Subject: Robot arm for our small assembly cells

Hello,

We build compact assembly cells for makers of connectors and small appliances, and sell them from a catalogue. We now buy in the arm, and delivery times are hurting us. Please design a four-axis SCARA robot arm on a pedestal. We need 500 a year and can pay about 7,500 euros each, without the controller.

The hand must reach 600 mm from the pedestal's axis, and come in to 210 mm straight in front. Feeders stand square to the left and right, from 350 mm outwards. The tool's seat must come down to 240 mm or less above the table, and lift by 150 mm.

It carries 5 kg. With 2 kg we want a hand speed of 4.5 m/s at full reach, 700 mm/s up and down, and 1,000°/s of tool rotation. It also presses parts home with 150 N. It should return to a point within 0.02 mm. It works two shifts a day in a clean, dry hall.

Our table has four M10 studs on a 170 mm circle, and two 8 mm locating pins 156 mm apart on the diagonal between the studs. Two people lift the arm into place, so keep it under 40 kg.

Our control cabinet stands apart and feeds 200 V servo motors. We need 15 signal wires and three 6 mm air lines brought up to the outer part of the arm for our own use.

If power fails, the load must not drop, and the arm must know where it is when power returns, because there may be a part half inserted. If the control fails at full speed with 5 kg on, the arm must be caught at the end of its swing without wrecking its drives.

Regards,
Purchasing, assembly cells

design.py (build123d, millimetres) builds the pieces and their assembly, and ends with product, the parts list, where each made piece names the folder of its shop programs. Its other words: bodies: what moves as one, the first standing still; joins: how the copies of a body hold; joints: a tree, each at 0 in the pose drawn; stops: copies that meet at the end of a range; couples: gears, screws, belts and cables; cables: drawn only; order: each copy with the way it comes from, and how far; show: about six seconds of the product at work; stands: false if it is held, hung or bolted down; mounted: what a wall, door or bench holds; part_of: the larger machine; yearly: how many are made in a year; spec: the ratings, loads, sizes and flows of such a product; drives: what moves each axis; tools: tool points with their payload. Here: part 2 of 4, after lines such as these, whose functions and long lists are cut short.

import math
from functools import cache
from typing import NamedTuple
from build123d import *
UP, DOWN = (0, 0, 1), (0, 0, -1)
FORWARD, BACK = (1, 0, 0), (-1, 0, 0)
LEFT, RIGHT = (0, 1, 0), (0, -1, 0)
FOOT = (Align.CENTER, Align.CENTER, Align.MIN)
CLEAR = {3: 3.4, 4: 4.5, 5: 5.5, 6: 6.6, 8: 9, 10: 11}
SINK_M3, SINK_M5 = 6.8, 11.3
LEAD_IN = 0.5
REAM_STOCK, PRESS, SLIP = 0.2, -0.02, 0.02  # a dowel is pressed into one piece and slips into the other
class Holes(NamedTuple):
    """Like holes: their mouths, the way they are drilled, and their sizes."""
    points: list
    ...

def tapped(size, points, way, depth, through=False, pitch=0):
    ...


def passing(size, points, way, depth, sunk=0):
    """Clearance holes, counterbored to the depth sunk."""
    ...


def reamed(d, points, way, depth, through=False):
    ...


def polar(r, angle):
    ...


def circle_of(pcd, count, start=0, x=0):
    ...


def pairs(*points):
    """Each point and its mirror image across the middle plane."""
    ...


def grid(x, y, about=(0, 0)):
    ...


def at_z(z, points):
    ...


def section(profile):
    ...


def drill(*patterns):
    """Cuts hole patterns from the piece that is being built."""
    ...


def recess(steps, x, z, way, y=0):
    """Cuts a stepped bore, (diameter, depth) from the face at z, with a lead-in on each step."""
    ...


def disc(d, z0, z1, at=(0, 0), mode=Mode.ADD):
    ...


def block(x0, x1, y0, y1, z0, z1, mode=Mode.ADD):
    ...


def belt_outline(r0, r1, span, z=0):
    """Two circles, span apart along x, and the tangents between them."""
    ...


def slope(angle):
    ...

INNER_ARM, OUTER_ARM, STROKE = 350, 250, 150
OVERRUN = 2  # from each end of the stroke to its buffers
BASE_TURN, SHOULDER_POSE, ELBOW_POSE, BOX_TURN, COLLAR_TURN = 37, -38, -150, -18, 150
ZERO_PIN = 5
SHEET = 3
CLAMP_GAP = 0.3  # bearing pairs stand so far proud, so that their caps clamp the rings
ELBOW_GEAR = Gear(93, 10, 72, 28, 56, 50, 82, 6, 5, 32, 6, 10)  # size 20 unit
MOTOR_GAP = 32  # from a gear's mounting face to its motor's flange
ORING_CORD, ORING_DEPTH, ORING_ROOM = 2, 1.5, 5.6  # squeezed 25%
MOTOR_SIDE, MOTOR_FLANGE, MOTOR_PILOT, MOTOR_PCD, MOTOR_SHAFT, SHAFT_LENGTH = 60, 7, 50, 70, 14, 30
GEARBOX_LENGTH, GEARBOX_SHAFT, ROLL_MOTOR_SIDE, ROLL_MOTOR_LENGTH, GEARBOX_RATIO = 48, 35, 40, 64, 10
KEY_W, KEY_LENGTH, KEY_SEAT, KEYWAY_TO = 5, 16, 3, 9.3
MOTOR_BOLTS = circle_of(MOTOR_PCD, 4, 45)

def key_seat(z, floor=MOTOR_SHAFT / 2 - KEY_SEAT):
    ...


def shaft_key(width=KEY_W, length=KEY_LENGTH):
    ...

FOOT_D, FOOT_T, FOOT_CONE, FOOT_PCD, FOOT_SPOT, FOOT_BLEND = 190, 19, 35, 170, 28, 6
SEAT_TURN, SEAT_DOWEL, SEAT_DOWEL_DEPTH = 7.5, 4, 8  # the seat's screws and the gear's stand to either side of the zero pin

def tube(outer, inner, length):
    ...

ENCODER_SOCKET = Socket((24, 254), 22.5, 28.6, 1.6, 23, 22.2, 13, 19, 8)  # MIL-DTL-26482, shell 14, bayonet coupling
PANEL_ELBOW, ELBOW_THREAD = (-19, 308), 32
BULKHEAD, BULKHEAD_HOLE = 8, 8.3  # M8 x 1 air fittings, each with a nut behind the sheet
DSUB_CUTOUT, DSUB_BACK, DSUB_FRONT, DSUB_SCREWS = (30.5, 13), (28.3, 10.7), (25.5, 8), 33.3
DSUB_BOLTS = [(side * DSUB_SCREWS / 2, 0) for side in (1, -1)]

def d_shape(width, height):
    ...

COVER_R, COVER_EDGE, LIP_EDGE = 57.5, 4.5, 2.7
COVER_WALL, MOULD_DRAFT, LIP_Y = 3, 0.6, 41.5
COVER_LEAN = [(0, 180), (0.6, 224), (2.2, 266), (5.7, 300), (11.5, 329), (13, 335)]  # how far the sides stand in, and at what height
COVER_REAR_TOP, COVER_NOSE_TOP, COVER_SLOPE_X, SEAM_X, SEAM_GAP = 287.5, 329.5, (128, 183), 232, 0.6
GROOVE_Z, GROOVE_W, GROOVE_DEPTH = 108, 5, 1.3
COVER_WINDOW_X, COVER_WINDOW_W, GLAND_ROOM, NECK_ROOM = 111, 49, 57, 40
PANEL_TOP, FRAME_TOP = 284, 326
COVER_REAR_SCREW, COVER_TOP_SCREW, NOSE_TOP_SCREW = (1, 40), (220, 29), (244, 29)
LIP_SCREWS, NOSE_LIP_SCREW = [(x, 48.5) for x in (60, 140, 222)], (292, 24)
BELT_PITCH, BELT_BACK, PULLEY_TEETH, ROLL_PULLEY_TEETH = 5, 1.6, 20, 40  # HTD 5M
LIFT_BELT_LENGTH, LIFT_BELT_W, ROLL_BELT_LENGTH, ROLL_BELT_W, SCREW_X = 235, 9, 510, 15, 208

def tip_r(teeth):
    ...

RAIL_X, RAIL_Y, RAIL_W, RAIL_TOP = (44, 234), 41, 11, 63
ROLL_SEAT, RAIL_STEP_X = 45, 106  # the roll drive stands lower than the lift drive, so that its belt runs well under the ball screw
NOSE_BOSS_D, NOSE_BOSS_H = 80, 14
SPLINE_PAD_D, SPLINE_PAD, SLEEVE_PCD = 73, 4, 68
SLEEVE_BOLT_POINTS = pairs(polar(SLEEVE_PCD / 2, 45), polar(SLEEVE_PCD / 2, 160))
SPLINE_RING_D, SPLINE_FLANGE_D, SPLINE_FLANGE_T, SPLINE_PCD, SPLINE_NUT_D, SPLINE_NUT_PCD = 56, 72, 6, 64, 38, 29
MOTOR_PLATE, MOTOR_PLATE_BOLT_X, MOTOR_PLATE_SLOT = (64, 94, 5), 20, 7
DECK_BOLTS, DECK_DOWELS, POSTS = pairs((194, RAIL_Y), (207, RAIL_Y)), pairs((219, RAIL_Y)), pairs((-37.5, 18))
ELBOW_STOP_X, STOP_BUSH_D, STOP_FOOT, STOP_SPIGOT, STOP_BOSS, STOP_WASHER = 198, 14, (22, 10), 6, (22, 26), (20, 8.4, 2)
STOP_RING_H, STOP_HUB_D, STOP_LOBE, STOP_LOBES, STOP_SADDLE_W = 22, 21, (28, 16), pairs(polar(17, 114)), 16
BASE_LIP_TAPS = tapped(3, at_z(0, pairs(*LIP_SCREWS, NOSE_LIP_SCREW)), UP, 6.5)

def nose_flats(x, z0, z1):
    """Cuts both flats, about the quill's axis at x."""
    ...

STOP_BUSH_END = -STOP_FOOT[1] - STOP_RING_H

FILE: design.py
STOP_BUSH_PROFILE = [
    (CLEAR[8] / 2, STOP_BUSH_END), (STOP_BUSH_D / 2, STOP_BUSH_END, LEAD_IN), (STOP_BUSH_D / 2, -STOP_FOOT[1]), (STOP_FOOT[0] / 2, -STOP_FOOT[1], LEAD_IN),
    (STOP_FOOT[0] / 2, 0, LEAD_IN), (STOP_BUSH_D / 2 - 0.02, 0), (STOP_BUSH_D / 2 - 0.02, STOP_SPIGOT, LEAD_IN), (CLEAR[8] / 2, STOP_SPIGOT)]


def make_stop_bush():
    with BuildPart() as bush:
        revolve(section(STOP_BUSH_PROFILE), Axis.Z)
    return bush.part


def stop_ring_body():
    """A saddle in front lies against the nose boss, and keeps the lobes facing the link."""
    with BuildPart(mode=Mode.PRIVATE) as body:
        with BuildSketch() as outline:
            Circle(STOP_HUB_D / 2)
            Rectangle(STOP_HUB_D, STOP_SADDLE_W, align=(Align.MIN, Align.CENTER))
            with Locations(*STOP_LOBES):
                Circle(STOP_LOBE[0] / 2)
            with Locations((OUTER_ARM - ELBOW_STOP_X, 0)):
                Circle(NOSE_BOSS_D / 2 + 0.3, mode=Mode.SUBTRACT)
            fillet(outline.vertices().filter_by(lambda p: abs(p.Y) < STOP_SADDLE_W / 2 + 0.1), 1.2)
        extrude(amount=STOP_RING_H, taper=MOULD_DRAFT)
    return body.part


def make_stop_ring():
    with BuildPart() as ring:
        add(stop_ring_body())
        for d, places in ((STOP_BUSH_D + 0.1, [(0, 0)]), (STOP_LOBE[1], STOP_LOBES)):
            with Locations(*places):
                Cone(d / 2 + STOP_RING_H * slope(MOULD_DRAFT), d / 2, STOP_RING_H, align=FOOT, mode=Mode.SUBTRACT)
    return ring.part


# ---------------------------------------------------------------- Covers
# The rear cover is two halves that meet on the middle plane; a tongue on the left one lies in a groove of the right one, but for a gap at the gate
TONGUE, TONGUE_PLAY, COVER_GATE_Z, COVER_GATE_ROOM = (1, 2.5), 0.1, COVER_REAR_TOP / 2, 24


def cover_profile(inset, plane, start=0):
    """Half the cover's cross-section, inset from the outside."""
    side = [(COVER_R - inset - lean, z) for lean, z in COVER_LEAN]
    with BuildSketch(plane, mode=Mode.PRIVATE) as profile:
        with BuildLine():
            Polyline(side[-1], (start, side[-1][1]), (start, -10), (side[0][0], -10), side[0])
            Spline(*side, tangents=((0, 1), (-0.27, 1)))
        make_face()
    return profile.sketch


def bottom_rim(body):
    """The edges where a cover's lip meets its sides."""
    return body.faces().sort_by(Axis.Z)[0].edges().filter_by(lambda e: abs(e.position_at(0.5).Y) > 0.6 * COVER_R)


def top_rim(body, above):
    """The edges where a cover's roof meets its leaning sides."""
    roof = [f for f in body.faces() if f.normal_at().Z > 0.6 and f.center().Z > above]
    sides = [f for f in body.faces() if f.geom_type != GeomType.PLANE and f not in roof]
    return [e for f in roof for e in f.edges() if any(e in s.edges() for s in sides)]


@cache
def side_cover_body(inset):
    """The left cover's outside, or with an inset the room in it; it draws along +y."""
    front, shift = SEAM_X - SEAM_GAP / 2 + inset, inset / 3
    with BuildPart(mode=Mode.PRIVATE) as body:
        revolve(cover_profile(inset, Plane.YZ), Axis.Z, 90)
        extrude(cover_profile(inset, Plane.YZ), OUTER_ARM, dir=FORWARD)
        with BuildSketch(Plane.XZ) as side:
            Polygon((-2 * COVER_R, inset - COVER_WALL - 0.6), (front, inset - COVER_WALL - 0.6), (front, COVER_NOSE_TOP - inset), (COVER_SLOPE_X[1] + shift, COVER_NOSE_TOP - inset),
                    (COVER_SLOPE_X[0] + shift, COVER_REAR_TOP - inset), (-2 * COVER_R, COVER_REAR_TOP - inset), align=None)
            fillet(side.vertices().sort_by_distance((COVER_SLOPE_X[1], COVER_NOSE_TOP))[0], 10 - inset)
            fillet(side.vertices().sort_by_distance((COVER_SLOPE_X[0], COVER_REAR_TOP))[0], 7 + inset)
        extrude(amount=-COVER_R - 5, taper=MOULD_DRAFT, mode=Mode.INTERSECT)
        fillet(top_rim(body, COVER_REAR_TOP - 10), COVER_EDGE - inset)
        fillet(bottom_rim(body), LIP_EDGE - inset / 2)
    return body.part


def side_cover_groove():
    with BuildPart(mode=Mode.PRIVATE) as groove:
        with BuildSketch(Plane.YZ.offset(-COVER_R)):
            Polygon((COVER_R - GROOVE_DEPTH, GROOVE_Z), (COVER_R + GROOVE_DEPTH, GROOVE_Z - GROOVE_W), (COVER_R + GROOVE_DEPTH, GROOVE_Z + GROOVE_W), align=None)
        extrude(amount=COVER_R + OUTER_ARM)
    return groove.part


# The covers' screws have a shoulder that is tightened against the metal, so that their heads hold the ABS without squeezing it
COVER_SHOULDER, COVER_HEAD, COVER_THREAD, COVER_HOLE = (5, COVER_WALL + 0.1), (8, 1.8), 5, 5.4
COVER_TOP_HOLES = Holes([(*COVER_REAR_SCREW, PANEL_TOP + COVER_SHOULDER[1]), (*COVER_TOP_SCREW, FRAME_TOP + COVER_SHOULDER[1])], DOWN, COVER_HOLE, COVER_SHOULDER[1], sink=COVER_HEAD[0])
NOSE_TOP_HOLES = COVER_TOP_HOLES._replace(points=at_z(FRAME_TOP + COVER_SHOULDER[1], pairs(NOSE_TOP_SCREW)))
COVER_LIP_HOLES, NOSE_LIP_HOLES = (Holes(at_z(-COVER_SHOULDER[1], points), UP, COVER_HOLE, COVER_SHOULDER[1]) for points in (LIP_SCREWS, pairs(NOSE_LIP_SCREW)))


def mirrored(holes):
    return holes._replace(points=[(x, -y, z) for x, y, z in holes.points])


@cache
def side_cover_moulding():
    with BuildPart(mode=Mode.PRIVATE) as cover:
        add(side_cover_body(0))
        add(side_cover_body(COVER_WALL), mode=Mode.SUBTRACT)
        add(side_cover_groove(), mode=Mode.SUBTRACT)
        with BuildSketch(Plane.XY.offset(PANEL_TOP - 5)) as window:
            Polygon((0, 0), (COVER_WINDOW_X + 0.5, 0), (COVER_WINDOW_X, COVER_WINDOW_W / 2), (0, COVER_WINDOW_W / 2), align=None)
            fillet(window.vertices().sort_by_distance((COVER_WINDOW_X, COVER_WINDOW_W / 2))[0], 4)
            Circle(GLAND_ROOM / 2)
        extrude(amount=12, mode=Mode.SUBTRACT)
        with BuildSketch():
            with Locations((OUTER_ARM / 2, 0)):
                Rectangle(OUTER_ARM, 2 * LIP_Y)
            Circle(ELBOW_GEAR.flange_d / 2 + 1)
        extrude(amount=2 * COVER_WALL, both=True, mode=Mode.SUBTRACT)
    return cover.part


def seam_band(play):
    """The tongue's plan, in the middle of the wall; with play, the groove's."""
    with BuildSketch(Plane.XZ, mode=Mode.PRIVATE) as band:
        for sense, mode in ((-1, Mode.ADD), (1, Mode.SUBTRACT)):
            body = side_cover_body(COVER_WALL / 2 + sense * (TONGUE[0] / 2 + play))
            add(Plane.XZ.to_local_coords(body.faces().sort_by(Axis.Y)[0]), mode=mode)
        end = 2 - 5 * play
        for x0, x1, z0, z1 in ((-2 * COVER_R, OUTER_ARM, -COVER_R, COVER_WALL + end), (-2 * COVER_R, 0, COVER_GATE_Z - COVER_GATE_ROOM / 2 - end, COVER_GATE_Z + COVER_GATE_ROOM / 2 + end),
                               (-GLAND_ROOM / 2 - 2 - end, COVER_WINDOW_X + 2 + end, 0, 2 * FRAME_TOP), (SEAM_X - 2 - end, OUTER_ARM, 0, 2 * FRAME_TOP)):
            Polygon((x0, z0), (x1, z0), (x1, z1), (x0, z1), align=None, mode=Mode.SUBTRACT)
    return band.sketch


def seam_tongue():
    with BuildPart(mode=Mode.PRIVATE) as tongue:
        extrude(seam_band(0), TONGUE[1], dir=RIGHT)
    return tongue.part


def seam_groove():
    """The right half's groove, mirrored to the left."""
    with BuildPart(mode=Mode.PRIVATE) as groove:
        extrude(seam_band(TONGUE_PLAY), TONGUE[1] + 3 * TONGUE_PLAY, dir=LEFT)
    return groove.part


def make_left_cover():
    with BuildPart() as cover:
        add(side_cover_moulding())
        add(seam_tongue())
        drill(COVER_TOP_HOLES, COVER_LIP_HOLES)
    return cover.part


def make_right_cover():
    with BuildPart() as cover:
        mirror(side_cover_moulding() - seam_groove(), Plane.XZ)
        drill(mirrored(COVER_TOP_HOLES), mirrored(COVER_LIP_HOLES))
    return cover.part


@cache
def nose_body(inset):
    """The nose's outside, or with an inset the room in it, about the quill's axis; it draws along +x."""
    seam = SEAM_X + SEAM_GAP / 2 - OUTER_ARM
    flank = Plane.XZ.rotated((0, 0, 90 - MOULD_DRAFT))
    top, bottom, fall = COVER_NOSE_TOP - 0.3 - inset, inset - COVER_WALL - 0.75, 2 * COVER_R * slope(MOULD_DRAFT)
    with BuildPart(mode=Mode.PRIVATE) as body:
        revolve(cover_profile(inset, Plane.XZ), Axis.Z, 90 - MOULD_DRAFT)
        extrude(cover_profile(inset, flank, -5), -2 * seam, dir=-flank.z_dir)
        split(bisect_by=Plane.XZ, keep=Keep.BOTTOM)
        with BuildSketch(Plane.XZ):
            Polygon((seam, bottom), (seam + 2 * COVER_R, bottom + fall), (seam + 2 * COVER_R, top - fall), (seam, top), align=None)
        extrude(amount=2 * COVER_R, both=True, mode=Mode.INTERSECT)
        fillet(top_rim(body, COVER_REAR_TOP), COVER_EDGE - inset)
        fillet(bottom_rim(body), LIP_EDGE - inset / 2)
        mirror(about=Plane.XZ)
    return Pos(OUTER_ARM, 0, 0) * body.part


@cache
def nose_moulding():
    with BuildPart(mode=Mode.PRIVATE) as nose:
        add(nose_body(0))
        add(nose_body(COVER_WALL), mode=Mode.SUBTRACT)
        for z, r in ((FRAME_TOP, NECK_ROOM / 2), (0, LIP_Y)):
            extrude(Pos(OUTER_ARM - COVER_R, 0, z) * belt_outline(r + 1, r, COVER_R), 2 * COVER_WALL, both=True, mode=Mode.SUBTRACT)
    return nose.part


def make_nose_cover():
    with BuildPart() as nose:
        add(nose_moulding())
        drill(NOSE_TOP_HOLES, NOSE_LIP_HOLES)
    return nose.part


# ---------------------------------------------------------------- Belts and pulleys
GROOVE_R, GROOVE_DEEP, GROOVE_FLANK, GROOVE_TIP_R = 1.6, 2.16, 8, 0.48  # ISO 13050 H5M
PULLEY_FLANGE, SMALL_FLANGE_D, LARGE_FLANGE_D, PULLEY_HUB_D, LIFT_HUB, ROLL_HUB, BELT_PLAY = 1.5, 36, 71, 26, 11, 8, 1
LIFT_FACE, ROLL_FACE = LIFT_BELT_W + 2 * BELT_PLAY, ROLL_BELT_W + 2 * BELT_PLAY
# Each driving pulley stands on a washer that is screwed to its shaft's end, which sets its height.
END_WASHER = (20, CLEAR[5], 2)
LIFT_TEETH_Z = RAIL_TOP + MOTOR_PLATE[2] - SHAFT_LENGTH + LIFT_HUB
ROLL_TEETH_Z = ROLL_SEAT + MOTOR_PLATE[2] - GEARBOX_SHAFT + PULLEY_FLANGE
SCREW_D, SCREW_LEAD, SCREW_JOURNAL = 12, 20, 10
SCREW_KEY, SCREW_KEY_SEAT, SCREW_KEYWAY_TO = (3, 10), 1.8, 6.4  # DIN 6885
ROLL_PULLEY_BORE, ROLL_ZERO = 20, polar(24, 140)
MOTOR_PULLEY_SET, GEARBOX_PULLEY_SET = (tapped(4, [(0, PULLEY_HUB_D / 2, z)], RIGHT, 7, through=True) for z in (-LIFT_HUB / 2, ROLL_FACE + PULLEY_FLANGE + ROLL_HUB / 2))
ROLL_PULLEY_BOLTS = passing(4, at_z(ROLL_FACE, circle_of(SPLINE_NUT_PCD, 6)), DOWN, ROLL_FACE)
ROLL_ZERO_HOLE = reamed(ZERO_PIN, at_z(ROLL_FACE, [ROLL_ZERO]), DOWN, 8)


def tooth_ring(teeth):
    r = tip_r(teeth)
    centre, (u, v) = r - GROOVE_DEEP + GROOVE_R, polar(GROOVE_R, 90 + GROOVE_FLANK)
    root, mouth = pairs((centre + u, v)), pairs((centre + u + GROOVE_DEEP, v + GROOVE_DEEP * slope(GROOVE_FLANK)))
    with BuildSketch(mode=Mode.PRIVATE) as groove:
        with BuildLine():
            Polyline(root[0], *mouth, root[1])
            ThreePointArc(root[1], (centre - GROOVE_R, 0), root[0])
        make_face()
    with BuildSketch(mode=Mode.PRIVATE) as ring:
        Circle(r)
        with PolarLocations(0, teeth):
            add(groove.sketch, mode=Mode.SUBTRACT)
        fillet(ring.vertices().filter_by(lambda p: math.hypot(p.X, p.Y) > r - 0.01), GROOVE_TIP_R)
    return ring.sketch


def pulley(teeth, face, bore, below=(), above=(), keyway=None, holes=()):
    """Teeth from z = 0 to face; the flanges and hubs below and above them are each (diameter, length)."""
    with BuildPart() as wheel:
        extrude(tooth_ring(teeth), face)
        for discs, z, sense in ((below, 0, -1), (above, face, 1)):
            for d, length in discs:
                disc(d, *sorted((z, z + sense * length)))
                z += sense * length
        disc(bore, -2 * face, 2 * face, mode=Mode.SUBTRACT)
        if keyway:
            block(0, keyway[1], -keyway[0] / 2, keyway[0] / 2, -2 * face, 2 * face, Mode.SUBTRACT)
        drill(*holes)
    return wheel.part


def motor_pulley():
    """It has no flange, and its hub leads it into the belt from above."""
    return pulley(PULLEY_TEETH, LIFT_FACE, MOTOR_SHAFT, [(PULLEY_HUB_D, LIFT_HUB)], keyway=(KEY_W, KEYWAY_TO), holes=[MOTOR_PULLEY_SET])


def screw_pulley():
    flange = (SMALL_FLANGE_D, PULLEY_FLANGE)
    return pulley(PULLEY_TEETH, LIFT_FACE, SCREW_JOURNAL, [flange], [flange], (SCREW_KEY[0], SCREW_KEYWAY_TO))


def gearbox_pulley():
    flange = (SMALL_FLANGE_D, PULLEY_FLANGE)
    return pulley(PULLEY_TEETH, ROLL_FACE, MOTOR_SHAFT, [flange], [flange, (PULLEY_HUB_D, ROLL_HUB)], (KEY_W, KEYWAY_TO), [GEARBOX_PULLEY_SET])


def roll_pulley():
    """Its flange's bore centres it on the spline nut."""
    with BuildPart() as wheel:
        add(pulley(ROLL_PULLEY_TEETH, ROLL_FACE, ROLL_PULLEY_BORE, [(LARGE_FLANGE_D, PULLEY_FLANGE)]))
        recess([(SPLINE_NUT_D, PULLEY_FLANGE)], 0, -PULLEY_FLANGE, UP)
        drill(ROLL_PULLEY_BOLTS, ROLL_ZERO_HOLE)
    return wheel.part


def belt(small, large, span, width):
    """Its teeth are drawn on the free runs; round the pulleys they lie in the grooves."""
    r0, r1 = tip_r(small), tip_r(large)
    lean = math.degrees(math.acos((r0 - r1) / span))
    start, along, run = Vector(polar(r0 - 0.4, lean)), Vector(polar(1, lean - 90)), math.sqrt(span ** 2 - (r1 - r0) ** 2)
    with BuildPart() as band:
        with BuildSketch():
            add(belt_outline(r0 + BELT_BACK, r1 + BELT_BACK, span))
            add(belt_outline(r0, r1, span), mode=Mode.SUBTRACT)
            teeth = [start + along * s for s in range(15, int(run) - 14, BELT_PITCH)]
            with Locations(*pairs(*((p.X, p.Y) for p in teeth))):
                Circle(1.45)
        extrude(amount=width)
    return band.part


MOTOR_PLATE_TAPS = tapped(5, at_z(MOTOR_PLATE[2], MOTOR_BOLTS), DOWN, MOTOR_PLATE[2], True)
MOTOR_PLATE_BOLTS = passing(5, at_z(MOTOR_PLATE[2], grid(MOTOR_PLATE_BOLT_X, RAIL_Y)), DOWN, MOTOR_PLATE[2])


def motor_plate_blank():
    with BuildSketch(mode=Mode.PRIVATE) as blank:
        RectangleRounded(MOTOR_PLATE[0], MOTOR_PLATE[1] + 4, 4)
        Circle(MOTOR_PILOT / 2 + 0.2, mode=Mode.SUBTRACT)
        with Locations(*grid(MOTOR_PLATE_BOLT_X, RAIL_Y)):
            SlotCenterToCenter(MOTOR_PLATE_SLOT, CLEAR[5], mode=Mode.SUBTRACT)
    return blank.sketch


@cache
def make_motor_plate():
    with BuildPart() as plate:
        extrude(motor_plate_blank(), MOTOR_PLATE[2])
        drill(MOTOR_PLATE_TAPS)
    return plate.part


# ---------------------------------------------------------------- Lift unit, with x and y as on the arm
SCREW_BEARING, TOP_BEARING, QUILL_BEARING, BUSHING = (10, 26, 8), (8, 19, 6), (15, 28, 7), (12, 21, 30)
RODS, ROD_D, ROD_SEAT = pairs((231, 32)), BUSHING[0], 8
DECK_X, DECK_W, DECK_T = (186, 245), 93, 20
DECK_TOP = RAIL_TOP + DECK_T
TOP_PLATE_HALF, TOP_PLATE_T = [(DECK_X[0], 32), (213, 32), (222, 41), (OUTER_ARM, 41)], 19  # narrow behind, where a driver passes down to the deck's screws
TOP_PLATE_Z = FRAME_TOP - TOP_PLATE_T
# Two bushings, one above the other on each rod, take the moment between the screw and the quill.
CARRIAGE_T, BUFFER = 2 * BUSHING[2], (26, ROD_D - 0.6, 5)
CARRIAGE_HALF = [(189, 20), (224, 46), (241, 46), (274, 13)]
NUT_LENGTH, NUT_ROOM_D, NUT_ROOM_X = 30, 50, 216  # the carriage's lower half is cut away round the nut's flange
NUT_Z = CARRIAGE_T - NUT_LENGTH
CARRIAGE_Z = TOP_PLATE_Z - BUFFER[2] - OVERRUN - STROKE - CARRIAGE_T
ROD_Z, ROD_LENGTH = DECK_TOP - ROD_SEAT, TOP_PLATE_Z - DECK_TOP + 2 * ROD_SEAT
NUT_D, NUT_FLANGE, NUT_BOLTS = 30, (32, 49, 8), grid(9.75, 16.9)
CAP_PLATE_D, CAP_PLATE_HOLE, CAP_PCD = 42, 20, 34
UPRIGHT_T, UPRIGHT_TOP, UPRIGHT_TOP_W, UPRIGHT_FOOT_Y, UPRIGHT_HEAD = 8, 315, 76, 34, (24, 311)
NECK_D, NECK_BORE, NECK_FLANGE, NECK_PCD, NECK_TOP = 28, 24, (46, 5), 38, 357
NECK_Z, NECK_PILOT = CARRIAGE_Z + CARRIAGE_T + CLAMP_GAP, 1.5  # the upper quill bearing centres the neck
SPACER, BOND_GAP = (14, 10, 6), 0.03  # room for a retaining compound that can be parted again
BUSHING_SEAT = BUSHING[1] + BOND_GAP

DECK_RECESS = [(SCREW_BEARING[1], 2 * SCREW_BEARING[2] - CLAMP_GAP), (22, DECK_T + 1)]
DECK_BOLT_HOLES = passing(5, at_z(DECK_T, DECK_BOLTS), DOWN, DECK_T)
DECK_DOWEL_HOLES = reamed(SEAT_DOWEL + SLIP, at_z(DECK_T, DECK_DOWELS), DOWN, DECK_T, through=True)
DECK_ZERO_HOLE = reamed(ZERO_PIN, [(OUTER_ARM + ROLL_ZERO[0], ROLL_ZERO[1], DECK_T)], DOWN, DECK_T, through=True)
DECK_ROD_BOLTS = passing(5, at_z(0, RODS), UP, DECK_T - ROD_SEAT, sunk=6)
DECK_CAP_TAPS = tapped(3, at_z(DECK_T, circle_of(CAP_PCD, 4, 45, SCREW_X)), DOWN, 7)
DECK_UPRIGHT_TAPS = tapped(5, [(DECK_X[0], s * UPRIGHT_FOOT_Y, 11) for s in (1, -1)], FORWARD, 10)
# Two jack screws in the upright push the lift motor's flange back and tension its belt; they are turned from the front, through the deck.
JACK_Y, JACK_Z, JACK_LENGTH = 23, MOTOR_PLATE[2] + MOTOR_FLANGE / 2, 16
DECK_JACK_WAYS = Holes([(DECK_X[0], s * JACK_Y, JACK_Z) for s in (1, -1)], FORWARD, 6, DECK_X[1] - DECK_X[0])
TOP_PLATE_RECESS = [(TOP_BEARING[1] + BOND_GAP, TOP_BEARING[2] + 0.5), (15, TOP_PLATE_T + 1)]  # the bearing is bonded where the screw holds it
TOP_PLATE_ROD_BOLTS = passing(5, at_z(TOP_PLATE_T, RODS), DOWN, TOP_PLATE_T - ROD_SEAT, sunk=6)
TOP_PLATE_COVER_TAPS = tapped(3, at_z(TOP_PLATE_T, pairs(COVER_TOP_SCREW, NOSE_TOP_SCREW)), DOWN, 8)
TOP_PLATE_UPRIGHT_TAPS = tapped(4, [(DECK_X[0], s * UPRIGHT_HEAD[0], UPRIGHT_HEAD[1] - TOP_PLATE_Z) for s in (1, -1)], FORWARD, 10)
CARRIAGE_BEARING_RECESS = [(QUILL_BEARING[1], 2 * QUILL_BEARING[2] - CLAMP_GAP - NECK_PILOT), (24, CARRIAGE_T + 1)]
CARRIAGE_NUT_TAPS = tapped(4, at_z(NUT_Z, [(SCREW_X + x, y) for x, y in NUT_BOLTS]), UP, 10)
CARRIAGE_NECK_TAPS = tapped(3, at_z(CARRIAGE_T, circle_of(NECK_PCD, 4, 45, OUTER_ARM)), DOWN, 8)
CAP_PLATE_HOLES = passing(3, at_z(SHEET, circle_of(CAP_PCD, 4, 45)), DOWN, SHEET)


def seats(points, z, way, d, depth):
    for x, y in points:
        recess([(d, depth)], x, z, way, y)


def bracket_outline(half, notch):
    """A plate that ends at the quill in a round notch."""
    with BuildSketch(mode=Mode.PRIVATE) as outline:
        Polygon(*[(x, -y) for x, y in half], *half[::-1], align=None)
        fillet(outline.vertices().filter_by(lambda p: p.X > half[0][0] and abs(p.Y) < half[-1][1]), 9)
        fillet(outline.vertices().filter_by(lambda p: p.X in (half[0][0], half[-1][0])), 2)
        with Locations((OUTER_ARM, 0)):
            Circle(notch / 2, mode=Mode.SUBTRACT)
    return outline.sketch


def deck_outline():
    return bracket_outline([(x, DECK_W / 2) for x in DECK_X], 26)


def top_plate_outline():
    return bracket_outline(TOP_PLATE_HALF, NECK_FLANGE[0] + 2)


def make_screw_deck():
    with BuildPart() as deck:
        extrude(deck_outline(), DECK_T)
        recess(DECK_RECESS, SCREW_X, DECK_T, DOWN)
        seats(RODS, DECK_T, DOWN, ROD_D, ROD_SEAT)
        drill(DECK_BOLT_HOLES, DECK_DOWEL_HOLES, DECK_ZERO_HOLE, DECK_ROD_BOLTS, DECK_CAP_TAPS, DECK_UPRIGHT_TAPS, DECK_JACK_WAYS)
    return deck.part


def make_top_plate():
    with BuildPart() as plate:
        extrude(top_plate_outline(), TOP_PLATE_T)
        recess(TOP_PLATE_RECESS, SCREW_X, 0, UP)
        seats(RODS, 0, UP, ROD_D, ROD_SEAT)
        drill(TOP_PLATE_ROD_BOLTS, TOP_PLATE_COVER_TAPS, TOP_PLATE_UPRIGHT_TAPS)
    return plate.part


def carriage_outline():
    with BuildSketch(mode=Mode.PRIVATE) as outline:
        Polygon(*[(x, -y) for x, y in CARRIAGE_HALF], *CARRIAGE_HALF[::-1], align=None)
        fillet(outline.vertices(), 10)
    return outline.sketch


def make_carriage():
    with BuildPart() as carriage:
        extrude(carriage_outline(), CARRIAGE_T)
        block(DECK_X[0], NUT_ROOM_X, -DECK_W / 2, DECK_W / 2, 0, NUT_Z, Mode.SUBTRACT)
        disc(NUT_ROOM_D, 0, NUT_Z, (SCREW_X, 0), Mode.SUBTRACT)
        recess(CARRIAGE_BEARING_RECESS, OUTER_ARM, CARRIAGE_T, DOWN)
        recess([(NUT_D, NUT_LENGTH + 1)], SCREW_X, CARRIAGE_T, DOWN)
        seats(RODS, CARRIAGE_T, DOWN, BUSHING_SEAT, CARRIAGE_T + 1)
        drill(CARRIAGE_NUT_TAPS, CARRIAGE_NECK_TAPS)
    return carriage.part


def cap_plate_blank():
    with BuildSketch(mode=Mode.PRIVATE) as blank:
        Circle(CAP_PLATE_D / 2)
        Circle(CAP_PLATE_HOLE / 2, mode=Mode.SUBTRACT)
    return blank.sketch


def make_bearing_cap():
    with BuildPart() as cap:
        extrude(cap_plate_blank(), SHEET)
        drill(CAP_PLATE_HOLES)
    return cap.part


def make_buffer():
    return tube(*BUFFER)


# The upright and the board are seen from behind: x to the right, y up from the arm's sole.
BOARD, BOARD_Z, BOARD_SPACER = (72, 46, 1.6), 232, (6, 3.2, 6)
BOARD_BOLTS = grid(32, 19)
PANEL_LEG, PANEL_LEG_SCREW = 26, (30, PANEL_TOP - 19)  # a driver passes outside the posts
UPRIGHT_FOOT_HOLES = Holes([(y, RAIL_TOP + z, UPRIGHT_T) for _, y, z in DECK_UPRIGHT_TAPS.points], DOWN, CLEAR[5], UPRIGHT_T, sink=SINK_M5)  # the lift motor slides up to their heads
UPRIGHT_JACK_TAPS = tapped(5, [(y, RAIL_TOP + z, UPRIGHT_T) for _, y, z in DECK_JACK_WAYS.points], DOWN, UPRIGHT_T, True)
UPRIGHT_HEAD_HOLES = passing(4, [(s * UPRIGHT_HEAD[0], UPRIGHT_HEAD[1], UPRIGHT_T) for s in (1, -1)], DOWN, UPRIGHT_T)
UPRIGHT_PANEL_TAPS = tapped(4, [(s * PANEL_LEG_SCREW[0], PANEL_LEG_SCREW[1], UPRIGHT_T) for s in (1, -1)], DOWN, UPRIGHT_T, True)
UPRIGHT_BOARD_TAPS = tapped(3, at_z(UPRIGHT_T, [(x, BOARD_Z + y) for x, y in BOARD_BOLTS]), DOWN, UPRIGHT_T, True)


def upright_blank():
    with BuildSketch(mode=Mode.PRIVATE) as blank:
        Polygon((-DECK_W / 2, RAIL_TOP), (DECK_W / 2, RAIL_TOP), (UPRIGHT_TOP_W / 2, UPRIGHT_TOP + 1), (-UPRIGHT_TOP_W / 2, UPRIGHT_TOP + 1), align=None)
        fillet(blank.vertices(), 3)
        with Locations((0, 146)):
            RectangleRounded(48, 104, 12, mode=Mode.SUBTRACT)
    return blank.sketch


def make_upright():
    with BuildPart() as upright:
        extrude(upright_blank(), UPRIGHT_T)
        drill(UPRIGHT_FOOT_HOLES, UPRIGHT_JACK_TAPS, UPRIGHT_HEAD_HOLES, UPRIGHT_PANEL_TAPS, UPRIGHT_BOARD_TAPS)
    return upright.part


BOARD_HOLES = Holes(at_z(BOARD[2], BOARD_BOLTS), DOWN, 3.2, BOARD[2])
CELL_AT, CELL_PITCH = (0, -3), 52  # the AA holder's middle, and its leads
CELL_HOLES = Holes(at_z(BOARD[2], [(CELL_AT[0] - s * 23.25, CELL_AT[1] + s * 6) for s in (1, -1)]), DOWN, 2.6, BOARD[2])


def make_encoder_board():
    with BuildPart() as board:
        with BuildSketch():
            Rectangle(*BOARD[:2])
        extrude(amount=BOARD[2])
        drill(BOARD_HOLES, CELL_HOLES)
    return board.part


SCREW_SHOULDER, SCREW_NUT = DECK_TOP + CLAMP_GAP, (SCREW_JOURNAL, 18, 5.2)
SCREW_CLIP, SCREW_CLIP_Z = (12, 6, 0.7), TOP_PLATE_Z + TOP_BEARING[2]
SCREW_PULLEY_TOP = SCREW_SHOULDER - 2 * SCREW_BEARING[2] - SPACER[2]
SCREW_NUT_SEAT = SCREW_PULLEY_TOP - 2 * PULLEY_FLANGE - LIFT_FACE
SCREW_END = SCREW_NUT_SEAT - SCREW_NUT[2] - 0.6  # a belt passes between it and the roll pulley
SCREW_KEY_SEAT_AT = key_seat(SCREW_PULLEY_TOP - 1 - SCREW_KEY[1] / 2, SCREW_JOURNAL / 2 - SCREW_KEY_SEAT)


def ball_screw():
    with BuildPart() as screw:
        r, top = SCREW_JOURNAL / 2, TOP_BEARING[0] / 2
        revolve(section([
            (0, SCREW_END), (r, SCREW_END, LEAD_IN), (r, SCREW_SHOULDER), (7, SCREW_SHOULDER), (7, SCREW_SHOULDER + 6, LEAD_IN),
            (SCREW_D / 2, SCREW_SHOULDER + 6), (SCREW_D / 2, TOP_PLATE_Z, 0.8), (top, TOP_PLATE_Z), (top, SCREW_CLIP_Z + 3, LEAD_IN), (0, SCREW_CLIP_Z + 3)]), Axis.Z)
        with Locations((0, 0, SCREW_CLIP_Z)):
            add(tube(*SCREW_CLIP[:2], SCREW_CLIP[2] + 0.05), mode=Mode.SUBTRACT)
        add(SCREW_KEY_SEAT_AT * shaft_key(*SCREW_KEY), mode=Mode.SUBTRACT)
    return screw.part


NUT_HOLES = passing(4, at_z(-NUT_FLANGE[2], NUT_BOLTS), UP, NUT_FLANGE[2])


def ball_nut():
    with BuildPart() as nut:
        with BuildSketch():
            Circle(NUT_FLANGE[1] / 2)
            Rectangle(*NUT_FLANGE[:2], mode=Mode.INTERSECT)
        extrude(amount=-NUT_FLANGE[2])
        revolve(section([(0, 0), (NUT_D / 2 - 0.01, 0), (NUT_D / 2 - 0.01, NUT_LENGTH, LEAD_IN), (0, NUT_LENGTH)]), Axis.Z)
        disc(SCREW_D + 0.06, -NUT_FLANGE[2], NUT_LENGTH, mode=Mode.SUBTRACT)
        drill(NUT_HOLES)
    return nut.part


ROD_TAPS = [tapped(5, [(0, 0, 0)], UP, 12), tapped(5, [(0, 0, ROD_LENGTH)], DOWN, 12)]


def guide_rod():
    with BuildPart() as rod:
        revolve(section([(0, 0), (ROD_D / 2 - 0.005, 0, LEAD_IN), (ROD_D / 2 - 0.005, ROD_LENGTH, LEAD_IN), (0, ROD_LENGTH)]), Axis.Z)
        drill(*ROD_TAPS)
    return rod.part


# ---------------------------------------------------------------- Quill, sleeve and neck
QUILL_D, TOOL_FACE, QUILL_GROOVE = 18, -254, 3
QUILL_BORE, TOOL_PILOT = 10, 3  # the quill stands proud of the collar, and centres the tool
QUILL_END = TOOL_FACE - TOOL_PILOT

TOOL_SET_Z, TOOL_SET, TOOL_SET_TIP, TOOL_SET_R = 37, (5, 12), 1.25, 7.25  # a cone point in a dimple of the quill fixes the collar's height and angle
QUILL_DIMPLE = Plane((*polar(TOOL_SET_R, COLLAR_TURN - 90), TOOL_PILOT + TOOL_SET_Z), z_dir=(*polar(1, COLLAR_TURN - 90), 0)).location
QUILL_SHOULDER = NECK_Z + NECK_PILOT - 2 * QUILL_BEARING[2] - QUILL_END
QUILL_LENGTH = QUILL_SHOULDER + 2 * QUILL_BEARING[2] + 9
SPLINE_NUT_Z = (-45, ROLL_TEETH_Z)
SPLINE_FLANGE_HOLES = passing(4, at_z(SPLINE_PAD + SPLINE_FLANGE_T, circle_of(SPLINE_PCD, 6)), DOWN, SPLINE_FLANGE_T)
SPLINE_NUT_TAPS = tapped(4, at_z(SPLINE_NUT_Z[1], circle_of(SPLINE_NUT_PCD, 6)), DOWN, 10)


def spline_section(play):
    with BuildSketch(mode=Mode.PRIVATE) as shape:
        Circle(QUILL_D / 2 + play)
        with Locations(*circle_of(QUILL_D + 1, 4, 10)):
            Circle(QUILL_GROOVE / 2 - play, mode=Mode.SUBTRACT)
    return shape.sketch


def cone_point_screw():
    """Its tip is at z = 0."""
    (d, length), tip = TOOL_SET, TOOL_SET_TIP / 2
    with BuildPart(mode=Mode.PRIVATE) as part:
        revolve(section([(0, 0), (tip, 0), (d / 2, d / 2 - tip), (d / 2, length), (0, length)]), Axis.Z)
        prism(6, d / 2, length - 3, length, Mode.SUBTRACT)
    return part.part


def quill():
    r, bore, journal = QUILL_D / 2, QUILL_BORE / 2, QUILL_BEARING[0] / 2
    with BuildPart() as shaft:
        extrude(spline_section(0), QUILL_LENGTH)
        revolve(section([(bore, 0, 1), (r + 1, 0, 1 + LEAD_IN), (r + 1, QUILL_SHOULDER), (journal, QUILL_SHOULDER), (journal, QUILL_LENGTH, LEAD_IN), (bore, QUILL_LENGTH, LEAD_IN)]), Axis.Z, mode=Mode.INTERSECT)
        add(QUILL_DIMPLE * cone_point_screw(), mode=Mode.SUBTRACT)
    return shaft.part


def races(r):
    """Two rows of balls, as ridges on the radius r, from below."""
    return [p for z in (-7, 5) for p in ((r, z - 3), (r + 3, z), (r, z + 3))]


def spline_nut():
    r = SPLINE_NUT_D / 2 - 0.01
    with BuildPart() as nut:
        revolve(section([(0, SPLINE_NUT_Z[0]), (r, SPLINE_NUT_Z[0], 1), *races(r), (r, SPLINE_NUT_Z[1], LEAD_IN), (0, SPLINE_NUT_Z[1])]), Axis.Z)
        extrude(spline_section(0.03), -SPLINE_NUT_Z[0], both=True, mode=Mode.SUBTRACT)
        drill(SPLINE_NUT_TAPS)
    return nut.part


def spline_ring():
    r, outer, top = SPLINE_NUT_D / 2 + 0.05, SPLINE_RING_D / 2 - 0.01, SPLINE_PAD + SPLINE_FLANGE_T
    with BuildPart() as ring:
        revolve(section([(r, -12), (outer, -12, LEAD_IN), (outer, SPLINE_PAD), (SPLINE_FLANGE_D / 2, SPLINE_PAD), (SPLINE_FLANGE_D / 2, top, LEAD_IN), (r, top), *races(r)[::-1]]), Axis.Z)
        drill(SPLINE_FLANGE_HOLES)
    return ring.part


SLEEVE_D, SLEEVE_BORE, SLEEVE_LENGTH, SLEEVE_FLANGE_T = 54, 48, 81, 6
SLEEVE_PROFILE = [
    (SLEEVE_BORE / 2, -SLEEVE_LENGTH, LEAD_IN), (SLEEVE_D / 2, -SLEEVE_LENGTH, LEAD_IN), (SLEEVE_D / 2, -SLEEVE_FLANGE_T), (NOSE_BOSS_D / 2, -SLEEVE_FLANGE_T, LEAD_IN),
    (NOSE_BOSS_D / 2, 0, LEAD_IN), (SPLINE_RING_D / 2 - 0.05, 0), (SPLINE_RING_D / 2 - 0.05, 1.5, LEAD_IN), (SLEEVE_BORE / 2, 1.5, LEAD_IN)]
SLEEVE_BOLTS = passing(4, at_z(-SLEEVE_FLANGE_T, SLEEVE_BOLT_POINTS), UP, SLEEVE_FLANGE_T)
RING_D, RING_BORE, RING_T, RING_SPIGOT, RING_NOTCHES, RING_NOTCH, RING_SCREW_Z = 63, 43, 5, 11, 24, 4, 6
RING_NOTCH_ROOT, RING_SCREW_ANGLES = SLEEVE_D / 2 + 0.5, range(25, 360, 90)
RING_PROFILE = [
    (RING_BORE / 2, -RING_T, 1), (RING_D / 2, -RING_T, 1), (RING_D / 2, 0, LEAD_IN), (SLEEVE_BORE / 2 - 0.1, 0), (SLEEVE_BORE / 2 - 0.1, RING_SPIGOT, LEAD_IN), (RING_BORE / 2, RING_SPIGOT, LEAD_IN)]
SLEEVE_RING_TAPS = [tapped(3, [(*polar(SLEEVE_D / 2, a), RING_SCREW_Z - SLEEVE_LENGTH)], (*polar(-1, a), 0), 3.2, True) for a in RING_SCREW_ANGLES]
RING_HOLES = [Holes([(*polar(SLEEVE_BORE / 2, a), RING_SCREW_Z)], (*polar(-1, a), 0), 3.1, 3.2) for a in RING_SCREW_ANGLES]


def make_sleeve():
    with BuildPart() as sleeve:
        revolve(section(SLEEVE_PROFILE), Axis.Z)
        nose_flats(0, -SLEEVE_FLANGE_T, 0)
        drill(SLEEVE_BOLTS, *SLEEVE_RING_TAPS)
    return sleeve.part


def make_notched_ring():
    with BuildPart() as ring:
        revolve(section(RING_PROFILE), Axis.Z)
        with BuildSketch():
            with PolarLocations(RING_NOTCH_ROOT + RING_NOTCH, RING_NOTCHES):
                SlotOverall(2 * RING_NOTCH, RING_NOTCH)
        extrude(amount=-RING_T, mode=Mode.SUBTRACT)
        drill(*RING_HOLES)
    return ring.part


NECK_LENGTH = NECK_TOP - NECK_Z
NECK_ROOM_D, NECK_ROOM_DEPTH, NECK_HUB = 26, 12, (31, 16)  # room for the quill's lock nut
NECK_PROFILE = [
    (NECK_ROOM_D / 2, NECK_PILOT), (QUILL_BEARING[1] / 2 + 0.02, NECK_PILOT), (QUILL_BEARING[1] / 2 + 0.02, 0, 0.3), (NECK_FLANGE[0] / 2, 0, LEAD_IN),
    (NECK_FLANGE[0] / 2, NECK_FLANGE[1], LEAD_IN), (NECK_HUB[0] / 2, NECK_FLANGE[1]), (NECK_HUB[0] / 2, NECK_HUB[1], 1), (NECK_D / 2 - 0.01, NECK_HUB[1]),
    (NECK_D / 2 - 0.01, NECK_LENGTH, LEAD_IN), (NECK_BORE / 2, NECK_LENGTH), (NECK_BORE / 2, NECK_ROOM_DEPTH), (NECK_ROOM_D / 2, NECK_ROOM_DEPTH)]
NECK_BOLTS = passing(3, at_z(NECK_FLANGE[1], circle_of(NECK_PCD, 4, 45)), DOWN, NECK_FLANGE[1])


def make_neck():
    with BuildPart() as neck:
        revolve(section(NECK_PROFILE), Axis.Z)
        drill(NECK_BOLTS)
    return neck.part


# Slit collars: the slit lies along +x; the neck's clamp screw enters from +y, the tool's from -y.
SLIT = 1.5
TOOL_COLLAR_D, TOOL_COLLAR_H, TOOL_REBATE, TOOL_SCREW_X, TOOL_SCREW_PITCH = 40, 43, (9.3, 8.5), 13, 12
NECK_COLLAR_D, NECK_COLLAR_H, NECK_SCREW_X, NECK_SCREW_SEAT = 45, 16, 18, 6


def collar_profile(bore, d, height):
    return [(bore / 2, 0, LEAD_IN), (d / 2, 0, LEAD_IN), (d / 2, height, LEAD_IN), (bore / 2, height, LEAD_IN)]


TOOL_COLLAR_PROFILE, NECK_COLLAR_PROFILE = collar_profile(QUILL_D, TOOL_COLLAR_D, TOOL_COLLAR_H), collar_profile(NECK_D, NECK_COLLAR_D, NECK_COLLAR_H)
TOOL_CLAMP_HOLES = passing(4, [(TOOL_SCREW_X, -TOOL_REBATE[1], TOOL_COLLAR_H / 2 + k * TOOL_SCREW_PITCH) for k in (-1, 0, 1)], LEFT, TOOL_REBATE[1] - SLIT / 2)
TOOL_CLAMP_TAPS = tapped(4, [(x, SLIT / 2, z) for x, _, z in TOOL_CLAMP_HOLES.points], LEFT, TOOL_REBATE[1] - SLIT / 2, True)
TOOL_PCD = 29  # three screws and a pin for the tool
TOOL_FACE_TAPS = tapped(4, at_z(0, circle_of(TOOL_PCD, 4)[1:]), UP, 8)
TOOL_PIN_HOLE = reamed(3, [(*polar(TOOL_PCD / 2, 112.5), 0)], UP, 6)
TOOL_SET_TAP = tapped(TOOL_SET[0], [(0, -TOOL_COLLAR_D / 2, TOOL_SET_Z)], LEFT, (TOOL_COLLAR_D - QUILL_D) / 2 + 0.5, True)
NECK_CLAMP_HOLES = passing(4, [(NECK_SCREW_X, NECK_COLLAR_D / 2, NECK_COLLAR_H / 2)], RIGHT, (NECK_COLLAR_D - SLIT) / 2, sunk=NECK_COLLAR_D / 2 - NECK_SCREW_SEAT)
NECK_CLAMP_TAPS = tapped(4, [(NECK_SCREW_X, -SLIT / 2, NECK_COLLAR_H / 2)], RIGHT, 16, True)
NECK_COLLAR_TAPS = tapped(4, at_z(NECK_COLLAR_H, pairs((0, 18.3))), DOWN, 9)


def make_tool_collar():
    with BuildPart() as collar:
        revolve(section(TOOL_COLLAR_PROFILE), Axis.Z)
        with Locations(*grid(TOOL_REBATE[0] + 10, TOOL_REBATE[1] + 10)):
            Box(20, 20, TOOL_COLLAR_H, align=FOOT, mode=Mode.SUBTRACT)
        block(0, TOOL_COLLAR_D, -SLIT / 2, SLIT / 2, 0, TOOL_COLLAR_H, Mode.SUBTRACT)
        drill(TOOL_CLAMP_HOLES, TOOL_CLAMP_TAPS, TOOL_SET_TAP, TOOL_FACE_TAPS, TOOL_PIN_HOLE)
    return collar.part


def make_neck_collar():
    with BuildPart() as collar:
        revolve(section(NECK_COLLAR_PROFILE), Axis.Z)
        block(0, NECK_COLLAR_D, -SLIT / 2, SLIT / 2, 0, NECK_COLLAR_H, Mode.SUBTRACT)
        drill(NECK_CLAMP_HOLES, NECK_CLAMP_TAPS, NECK_COLLAR_TAPS)
    return collar.part


# ---------------------------------------------------------------- Top box
BOX = (80, 48, 57)
BOX_WALL, BOX_FLOOR, BOX_CORNER = 7, 6, 10
LID_SCREWS, STAY_SCREWS, HOOD_X = pairs((22, 20.5), (-8, 20.5)), pairs((36, 14)), -25.5
BOX_FITTINGS = pairs((23, 8))
BOX_BOLTS = passing(4, at_z(BOX_FLOOR, [(y, x) for x, y, _ in NECK_COLLAR_TAPS.points]), DOWN, BOX_FLOOR)
BOX_WAY = Holes([(0, 0, BOX_FLOOR)], DOWN, 20, BOX_FLOOR)
BOX_LID_TAPS = tapped(3, at_z(BOX[2], LID_SCREWS), DOWN, 8)
BOX_STAY_TAPS = tapped(4, at_z(BOX[2], STAY_SCREWS), DOWN, 10)
LID_HOLES, LID_STAY_HOLES = passing(3, at_z(SHEET, LID_SCREWS), DOWN, SHEET), passing(4, at_z(SHEET, STAY_SCREWS), DOWN, SHEET)
LID_DSUB_TAPS = tapped(3, at_z(SHEET, pairs((HOOD_X, DSUB_SCREWS / 2))), DOWN, SHEET, True)
LID_PORTS = Holes(at_z(SHEET, BOX_FITTINGS), DOWN, BULKHEAD_HOLE, SHEET)
STAY_W, STAY_FOOT, STAY_BEND, STAY_LENGTH, STAY_TIP = 20, (31, 47, 38), 117, 93, 6
STAY_T = 4  # it bears a hand's 110 N at its tip
STAY_HOLES = passing(4, at_z(STAY_T, STAY_SCREWS), DOWN, STAY_T)


def box_outline():
    with BuildSketch(mode=Mode.PRIVATE) as outline:
        RectangleRounded(*BOX[:2], 1)
    return outline.sketch


def box_pocket():
    with BuildSketch(mode=Mode.PRIVATE) as pocket:
        RectangleRounded(BOX[0] - 2 * BOX_WALL, BOX[1] - 2 * BOX_WALL, BOX_CORNER)
    return pocket.sketch


def make_top_box():
    with BuildPart() as box:
        extrude(box_outline(), BOX[2])
        extrude(Pos(0, 0, BOX_FLOOR) * box_pocket(), BOX[2], mode=Mode.SUBTRACT)
        drill(BOX_BOLTS, BOX_WAY, BOX_LID_TAPS, BOX_STAY_TAPS)
    return box.part


def lid_blank():
    with BuildSketch(mode=Mode.PRIVATE) as blank:
        add(box_outline())
        with Locations((HOOD_X, 0)):
            add(d_shape(*DSUB_CUTOUT), rotation=90, mode=Mode.SUBTRACT)
    return blank.sketch


def make_box_lid():
    with BuildPart() as lid:
        extrude(lid_blank(), SHEET)
        drill(LID_HOLES, LID_STAY_HOLES, LID_DSUB_TAPS, LID_PORTS)
    return lid.part


def make_hose_stay():
    root = STAY_FOOT[1]
    with BuildPart() as stay:
        with BuildSketch(Plane.XZ):
            with BuildLine() as middle:
                Line((STAY_FOOT[0], STAY_T / 2), (root, STAY_T / 2))
                bend = JernArc((root, STAY_T / 2), (1, 0), 1.5 * STAY_T, STAY_BEND)
                PolarLine(bend @ 1, STAY_LENGTH, STAY_BEND)
            trace(middle.line, STAY_T)
        extrude(amount=STAY_W / 2, both=True)
        fillet(stay.edges().filter_by(lambda e: abs(e.length - STAY_T) < 0.01).group_by(Axis.Z)[-1], STAY_TIP)
        block(STAY_FOOT[0], root - 1.5 * STAY_T, -STAY_FOOT[2] / 2, STAY_FOOT[2] / 2, 0, STAY_T)
        drill(STAY_HOLES)
    return stay.part


# ---------------------------------------------------------------- Service panel; z = 0 is its underside
SERVICE_R, SERVICE_WAIST, SERVICE_LEG_W = 47, (116, 150), 76
SERVICE_FRONT = DECK_X[0] - UPRIGHT_T
GLAND_THREAD, SERVICE_DSUB_X, SERVICE_AIR = 40, 52, [(86, y) for y in (-18, 0, 18)]
POST_AF, POST_LENGTH = 10, PANEL_TOP - SHEET - MOTOR_GAP
SERVICE_COVER_TAPS = tapped(3, at_z(SHEET, pairs(COVER_REAR_SCREW)), DOWN, SHEET, True)
SERVICE_DSUB_TAPS = tapped(3, at_z(SHEET, pairs((SERVICE_DSUB_X, DSUB_SCREWS / 2))), DOWN, SHEET, True)
SERVICE_AIR_HOLES = Holes(at_z(SHEET, SERVICE_AIR), DOWN, BULKHEAD_HOLE, SHEET)
SERVICE_POST_HOLES = Holes(at_z(SHEET, POSTS), DOWN, CLEAR[3], SHEET, sink=SINK_M3)
SERVICE_LEG_HOLES = passing(4, [(SERVICE_FRONT - SHEET, s * PANEL_LEG_SCREW[0], PANEL_LEG_SCREW[1] - PANEL_TOP + SHEET) for s in (1, -1)], FORWARD, SHEET)
POST_TAPS = [tapped(5, [(0, 0, 0)], UP, 12), tapped(3, [(0, 0, POST_LENGTH)], DOWN, 9)]


def service_blank(end):
    """The panel in the flat, as far as x = end."""
    with BuildSketch(mode=Mode.PRIVATE) as blank:
        half = [(0, SERVICE_R), (SERVICE_WAIST[0], SERVICE_R), (SERVICE_WAIST[1], SERVICE_LEG_W / 2), (end, SERVICE_LEG_W / 2)]
        Polygon(*[(x, -y) for x, y in half], *half[::-1], align=None)
        Circle(SERVICE_R)
        Circle(GLAND_THREAD / 2 + 0.25, mode=Mode.SUBTRACT)
        with Locations((SERVICE_DSUB_X, 0)):
            add(d_shape(*DSUB_CUTOUT), rotation=90, mode=Mode.SUBTRACT)
    return blank.sketch


def make_service_panel():
    root = SERVICE_FRONT - 2 * SHEET
    with BuildPart() as panel:
        extrude(service_blank(root), SHEET)
        with BuildSketch(Plane.XZ):
            with BuildLine() as middle:
                bend = JernArc((root, SHEET / 2), (1, 0), 1.5 * SHEET, -90)
                Line(bend @ 1, (SERVICE_FRONT - SHEET / 2, SHEET - PANEL_LEG))
            trace(middle.line, SHEET)
        extrude(amount=SERVICE_LEG_W / 2, both=True)
        drill(SERVICE_COVER_TAPS, SERVICE_DSUB_TAPS, SERVICE_AIR_HOLES, SERVICE_POST_HOLES, SERVICE_LEG_HOLES)
    return panel.part


@cache
def make_panel_post():
    with BuildPart() as post:
        with BuildSketch():
            RegularPolygon(POST_AF / 2, 6, major_radius=False)
        extrude(amount=POST_LENGTH)
        drill(*POST_TAPS)
    return post.part


# ---------------------------------------------------------------- Standard parts
SCREW_HEADS = {  # across, high, key
    "ISO4762": {3: (5.5, 3, 2.5), 4: (7, 4, 3), 5: (8.5, 5, 4), 6: (10, 6, 5), 8: (13, 8, 6), 10: (16, 10, 8)},
    "ISO7380": {3: (5.7, 1.65, 2), 4: (7.6, 2.2, 2.5), 5: (9.5, 2.75, 3)},
    "ISO10642": {3: (6.72, 0, 2), 5: (11.2, 0, 3)}, "ISO4026": {4: (4, 0, 2), 5: (5, 0, 2.5)}}


def prism(sides, across, z0, z1, mode=Mode.ADD):
    with BuildSketch(Plane.XY.offset(z0), mode=Mode.PRIVATE) as shape:
        RegularPolygon(across / 2, sides, major_radius=False)
    extrude(shape.sketch, z1 - z0, mode=mode)


@cache
def screw(name):
    standard, size = name.split()
    d, length = (int(v) for v in size[1:].split("x"))
    across, high, key = SCREW_HEADS[standard][d]
    r, big = d / 2, across / 2
    head = {"ISO4762": [(r, 0), (big, 0), (big, high, high / 10)], "ISO7380": [(r, 0), (big, 0), (big, high * 0.15), (big * 0.8, high * 0.65), (big * 0.45, high)],
            "ISO10642": [(r, r - big), (big, 0)]}.get(standard, [(r, 0)])
    with BuildPart() as part:
        revolve(section([(0, -length), (r, -length, 0.12 * d), *head, (0, head[-1][1])]), Axis.Z)
        prism(6, key, high - 0.5 * d, high, Mode.SUBTRACT)
    return part.part


def cover_screw(countersunk):
    """The head holds the cover at z = 0; the shoulder's end bears on the metal."""
    (d, long), (across, high), core = COVER_SHOULDER, COVER_HEAD, BASE_LIP_TAPS.d / 2
    head = [(d / 2, (d - across) / 2), (across / 2, 0), (0, 0)] if countersunk else [(d / 2, 0), (across / 2, 0), (across / 2, high, LEAD_IN), (0, high)]
    with BuildPart(mode=Mode.PRIVATE) as part:
        revolve(section([(0, -long - COVER_THREAD), (core, -long - COVER_THREAD, 0.4), (core, -long), (d / 2, -long), *head]), Axis.Z)
        prism(6, 2.5, head[-1][1] - 2, head[-1][1], Mode.SUBTRACT)
    return part.part


ANCHOR_WASHER, ANCHOR_NUT, ANCHOR_PROUD = (20, 10.5, 2), (10, 16, 8.4), 18


def anchor_bolt():
    """A stud with its nut. It stands up through the foot, whose spot face is z = 0."""
    d, across, high = ANCHOR_NUT
    with BuildPart() as anchor:
        revolve(section([(0, -FOOT_T), (d / 2, -FOOT_T), (d / 2, ANCHOR_PROUD, 1), (0, ANCHOR_PROUD)]), Axis.Z)
        prism(6, across, ANCHOR_WASHER[2], ANCHOR_WASHER[2] + high)
    return anchor.part


def bearing_rings(bore, outside, width):
    race = bore + 0.32 * (outside - bore)
    return tube(race, bore, width), tube(outside, race + 0.6, width)


def o_ring(bore, cord=ORING_CORD):
    with BuildPart() as ring:
        Torus((bore + cord) / 2, cord / 2)
    return ring.part


def hex_nut(thread, across, high):
    with BuildPart() as nut:
        prism(6, across, 0, high)
        disc(thread, 0, high, mode=Mode.SUBTRACT)
    return nut.part


def plain(profile):
    with BuildPart() as part:
        revolve(section(profile), Axis.Z)
    return part.part


def dowel(d, length):
    return plain([(0, 0), (d / 2, 0, d / 10), (d / 2, length, d / 10), (0, length)])


def bearing_nut(bore, outside, high):
    """Its face bears on an inner ring only."""
    face = bore / 2 + 1.8
    with BuildPart() as nut:
        revolve(section([(bore / 2, 0), (face, 0), (face, 0.8), (outside / 2, 0.8, LEAD_IN), (outside / 2, high, LEAD_IN), (bore / 2, high)]), Axis.Z)
        with PolarLocations(outside / 2, 4):
            Box(3.5, 4, high, align=FOOT, mode=Mode.SUBTRACT)
    return nut.part


# The tool's two air tubes and its signal cable are gripped in the box's floor and in the quill's top, and are coiled in the neck between.
# One turn of the roll changes the coil's radius by a twelfth, and twists nothing
TOOL_TUBE_D, TOOL_LEAD_D, BOX_BUSH_PCD, QUILL_BUSH_HEAD = 3, 8.5, 9, (14, 4)
NECK_COIL_R, NECK_COIL_TURNS = 9.5, 12


def box_bush():
    r = BOX_WAY.d / 2
    with BuildPart() as bush:
        revolve(section([(0, 0), (r, 0, 1), (r, BOX_FLOOR), (r + 2, BOX_FLOOR), (r + 2, BOX_FLOOR + 2, LEAD_IN), (0, BOX_FLOOR + 2)]), Axis.Z)
        drill(Holes(at_z(0, circle_of(BOX_BUSH_PCD, 4, 180)[:3]), UP, TOOL_TUBE_D, BOX_FLOOR + 2))
    return bush.part


def quill_bush():
    (d, high), r = QUILL_BUSH_HEAD, TOOL_LEAD_D / 2
    return plain([(r, -10), (QUILL_BORE / 2, -10, 0.3), (QUILL_BORE / 2, 0), (d / 2, 0), (d / 2, high, LEAD_IN), (r, high, 1.5)])


# The harness fills 38% of the bore, and its innermost lines bend on three diameters in the elbow.
CONDUIT_D, CONDUIT_BORE, GLAND_H, ELBOW_BEND = 31, 27, 46, (5, 28, 22)
GLAND_TOP, ELBOW_DROOP = GLAND_H + 14, 25


# The gland is a swivel: its cap, which grips the conduit, turns on a collar of the body
GLAND_BODY_H, GLAND_COLLAR = 15, (35, 40, 24, 30)  # its neck's and its rim's diameter, and the rim's foot and top


def gland_collar(play):
    neck, rim, foot, top = GLAND_COLLAR
    return [(neck / 2 + play, GLAND_BODY_H), (neck / 2 + play, foot - play), (rim / 2 + play, foot - play), (rim / 2 + play, top + play), (CONDUIT_BORE / 2, top + play)]


def conduit_gland():
    return plain([(CONDUIT_BORE / 2, -12), (GLAND_THREAD / 2, -12), (GLAND_THREAD / 2, 0), (27, 0), (27, 6, 1), (25.5, 6), (25.5, 13, 1), (22, 13), (22, GLAND_BODY_H), *gland_collar(0)])


def gland_swivel():
    with BuildPart() as cap:
        prism(8, 51, GLAND_BODY_H + 0.05, GLAND_TOP)
        revolve(section([(28, GLAND_BODY_H), (28, 37), (20, GLAND_H), (16.5, GLAND_H), (16.5, GLAND_TOP, 1), (CONDUIT_BORE / 2, GLAND_TOP), *gland_collar(0.05)[::-1]]), Axis.Z, mode=Mode.INTERSECT)
    return cap.part


def conduit_elbow():
    """Its thread points to -z, its outlet to -x."""
    rise, bend, reach = ELBOW_BEND
    with BuildPart() as elbow:
        revolve(section([(CONDUIT_BORE / 2, -11), (ELBOW_THREAD / 2, -11), (ELBOW_THREAD / 2, 0), (22, 0), (22, rise, LEAD_IN), (CONDUIT_BORE / 2, rise)]), Axis.Z)
        with BuildSketch(Plane.XY.offset(rise)):
            Circle(21)
            Circle(CONDUIT_BORE / 2, mode=Mode.SUBTRACT)
        revolve(axis=Axis((-bend, 0, rise), RIGHT), revolution_arc=90)
        with BuildSketch(Plane((-bend, 0, rise + bend), z_dir=BACK)):
            Circle(21)
            Circle(CONDUIT_BORE / 2, mode=Mode.SUBTRACT)
        extrude(amount=reach - 16)
        with BuildSketch(Plane((16 - bend - reach, 0, rise + bend), z_dir=BACK)):
            RegularPolygon(23, 8, major_radius=False)
            Circle(CONDUIT_BORE / 2, mode=Mode.SUBTRACT)
        extrude(amount=16)
    return elbow.part


DSUB_FLANGE, DSUB_TAIL, JACK_POST, HOOD_SHOULDER, HOOD_H = 1, 9, (5, 3.5), 28, 52
DSUB_HOLES = passing(3, at_z(DSUB_FLANGE, DSUB_BOLTS), DOWN, DSUB_FLANGE)
HOOD_HOLES = passing(3, at_z(HOOD_SHOULDER, DSUB_BOLTS), DOWN, HOOD_SHOULDER - DSUB_FLANGE - JACK_POST[0])


def socket_holes(s):
    return passing(3, at_z(s.flange_t, grid(s.pitch / 2, s.pitch / 2)), DOWN, s.flange_t)


def round_socket(s):
    r, mouth = s.barrel_d / 2, 0.4 * s.barrel_d
    with BuildPart() as socket:
        with BuildSketch():
            RectangleRounded(s.flange, s.flange, s.flange / 10)
        extrude(amount=s.flange_t)
        revolve(section([(0, -s.back), (s.back_d / 2, -s.back), (s.back_d / 2, s.flange_t), (r, s.flange_t), (r, s.high, 1), (mouth, s.high), (mouth, 0.4 * s.high), (0, 0.4 * s.high)]), Axis.Z)
        if s is ENCODER_SOCKET:
            with Locations((0, 0, s.high - 3)), PolarLocations(r, 3, 90):
                Cylinder(1, 2.4, rotation=(0, 90, 0))
        drill(socket_holes(s))
    return socket.part
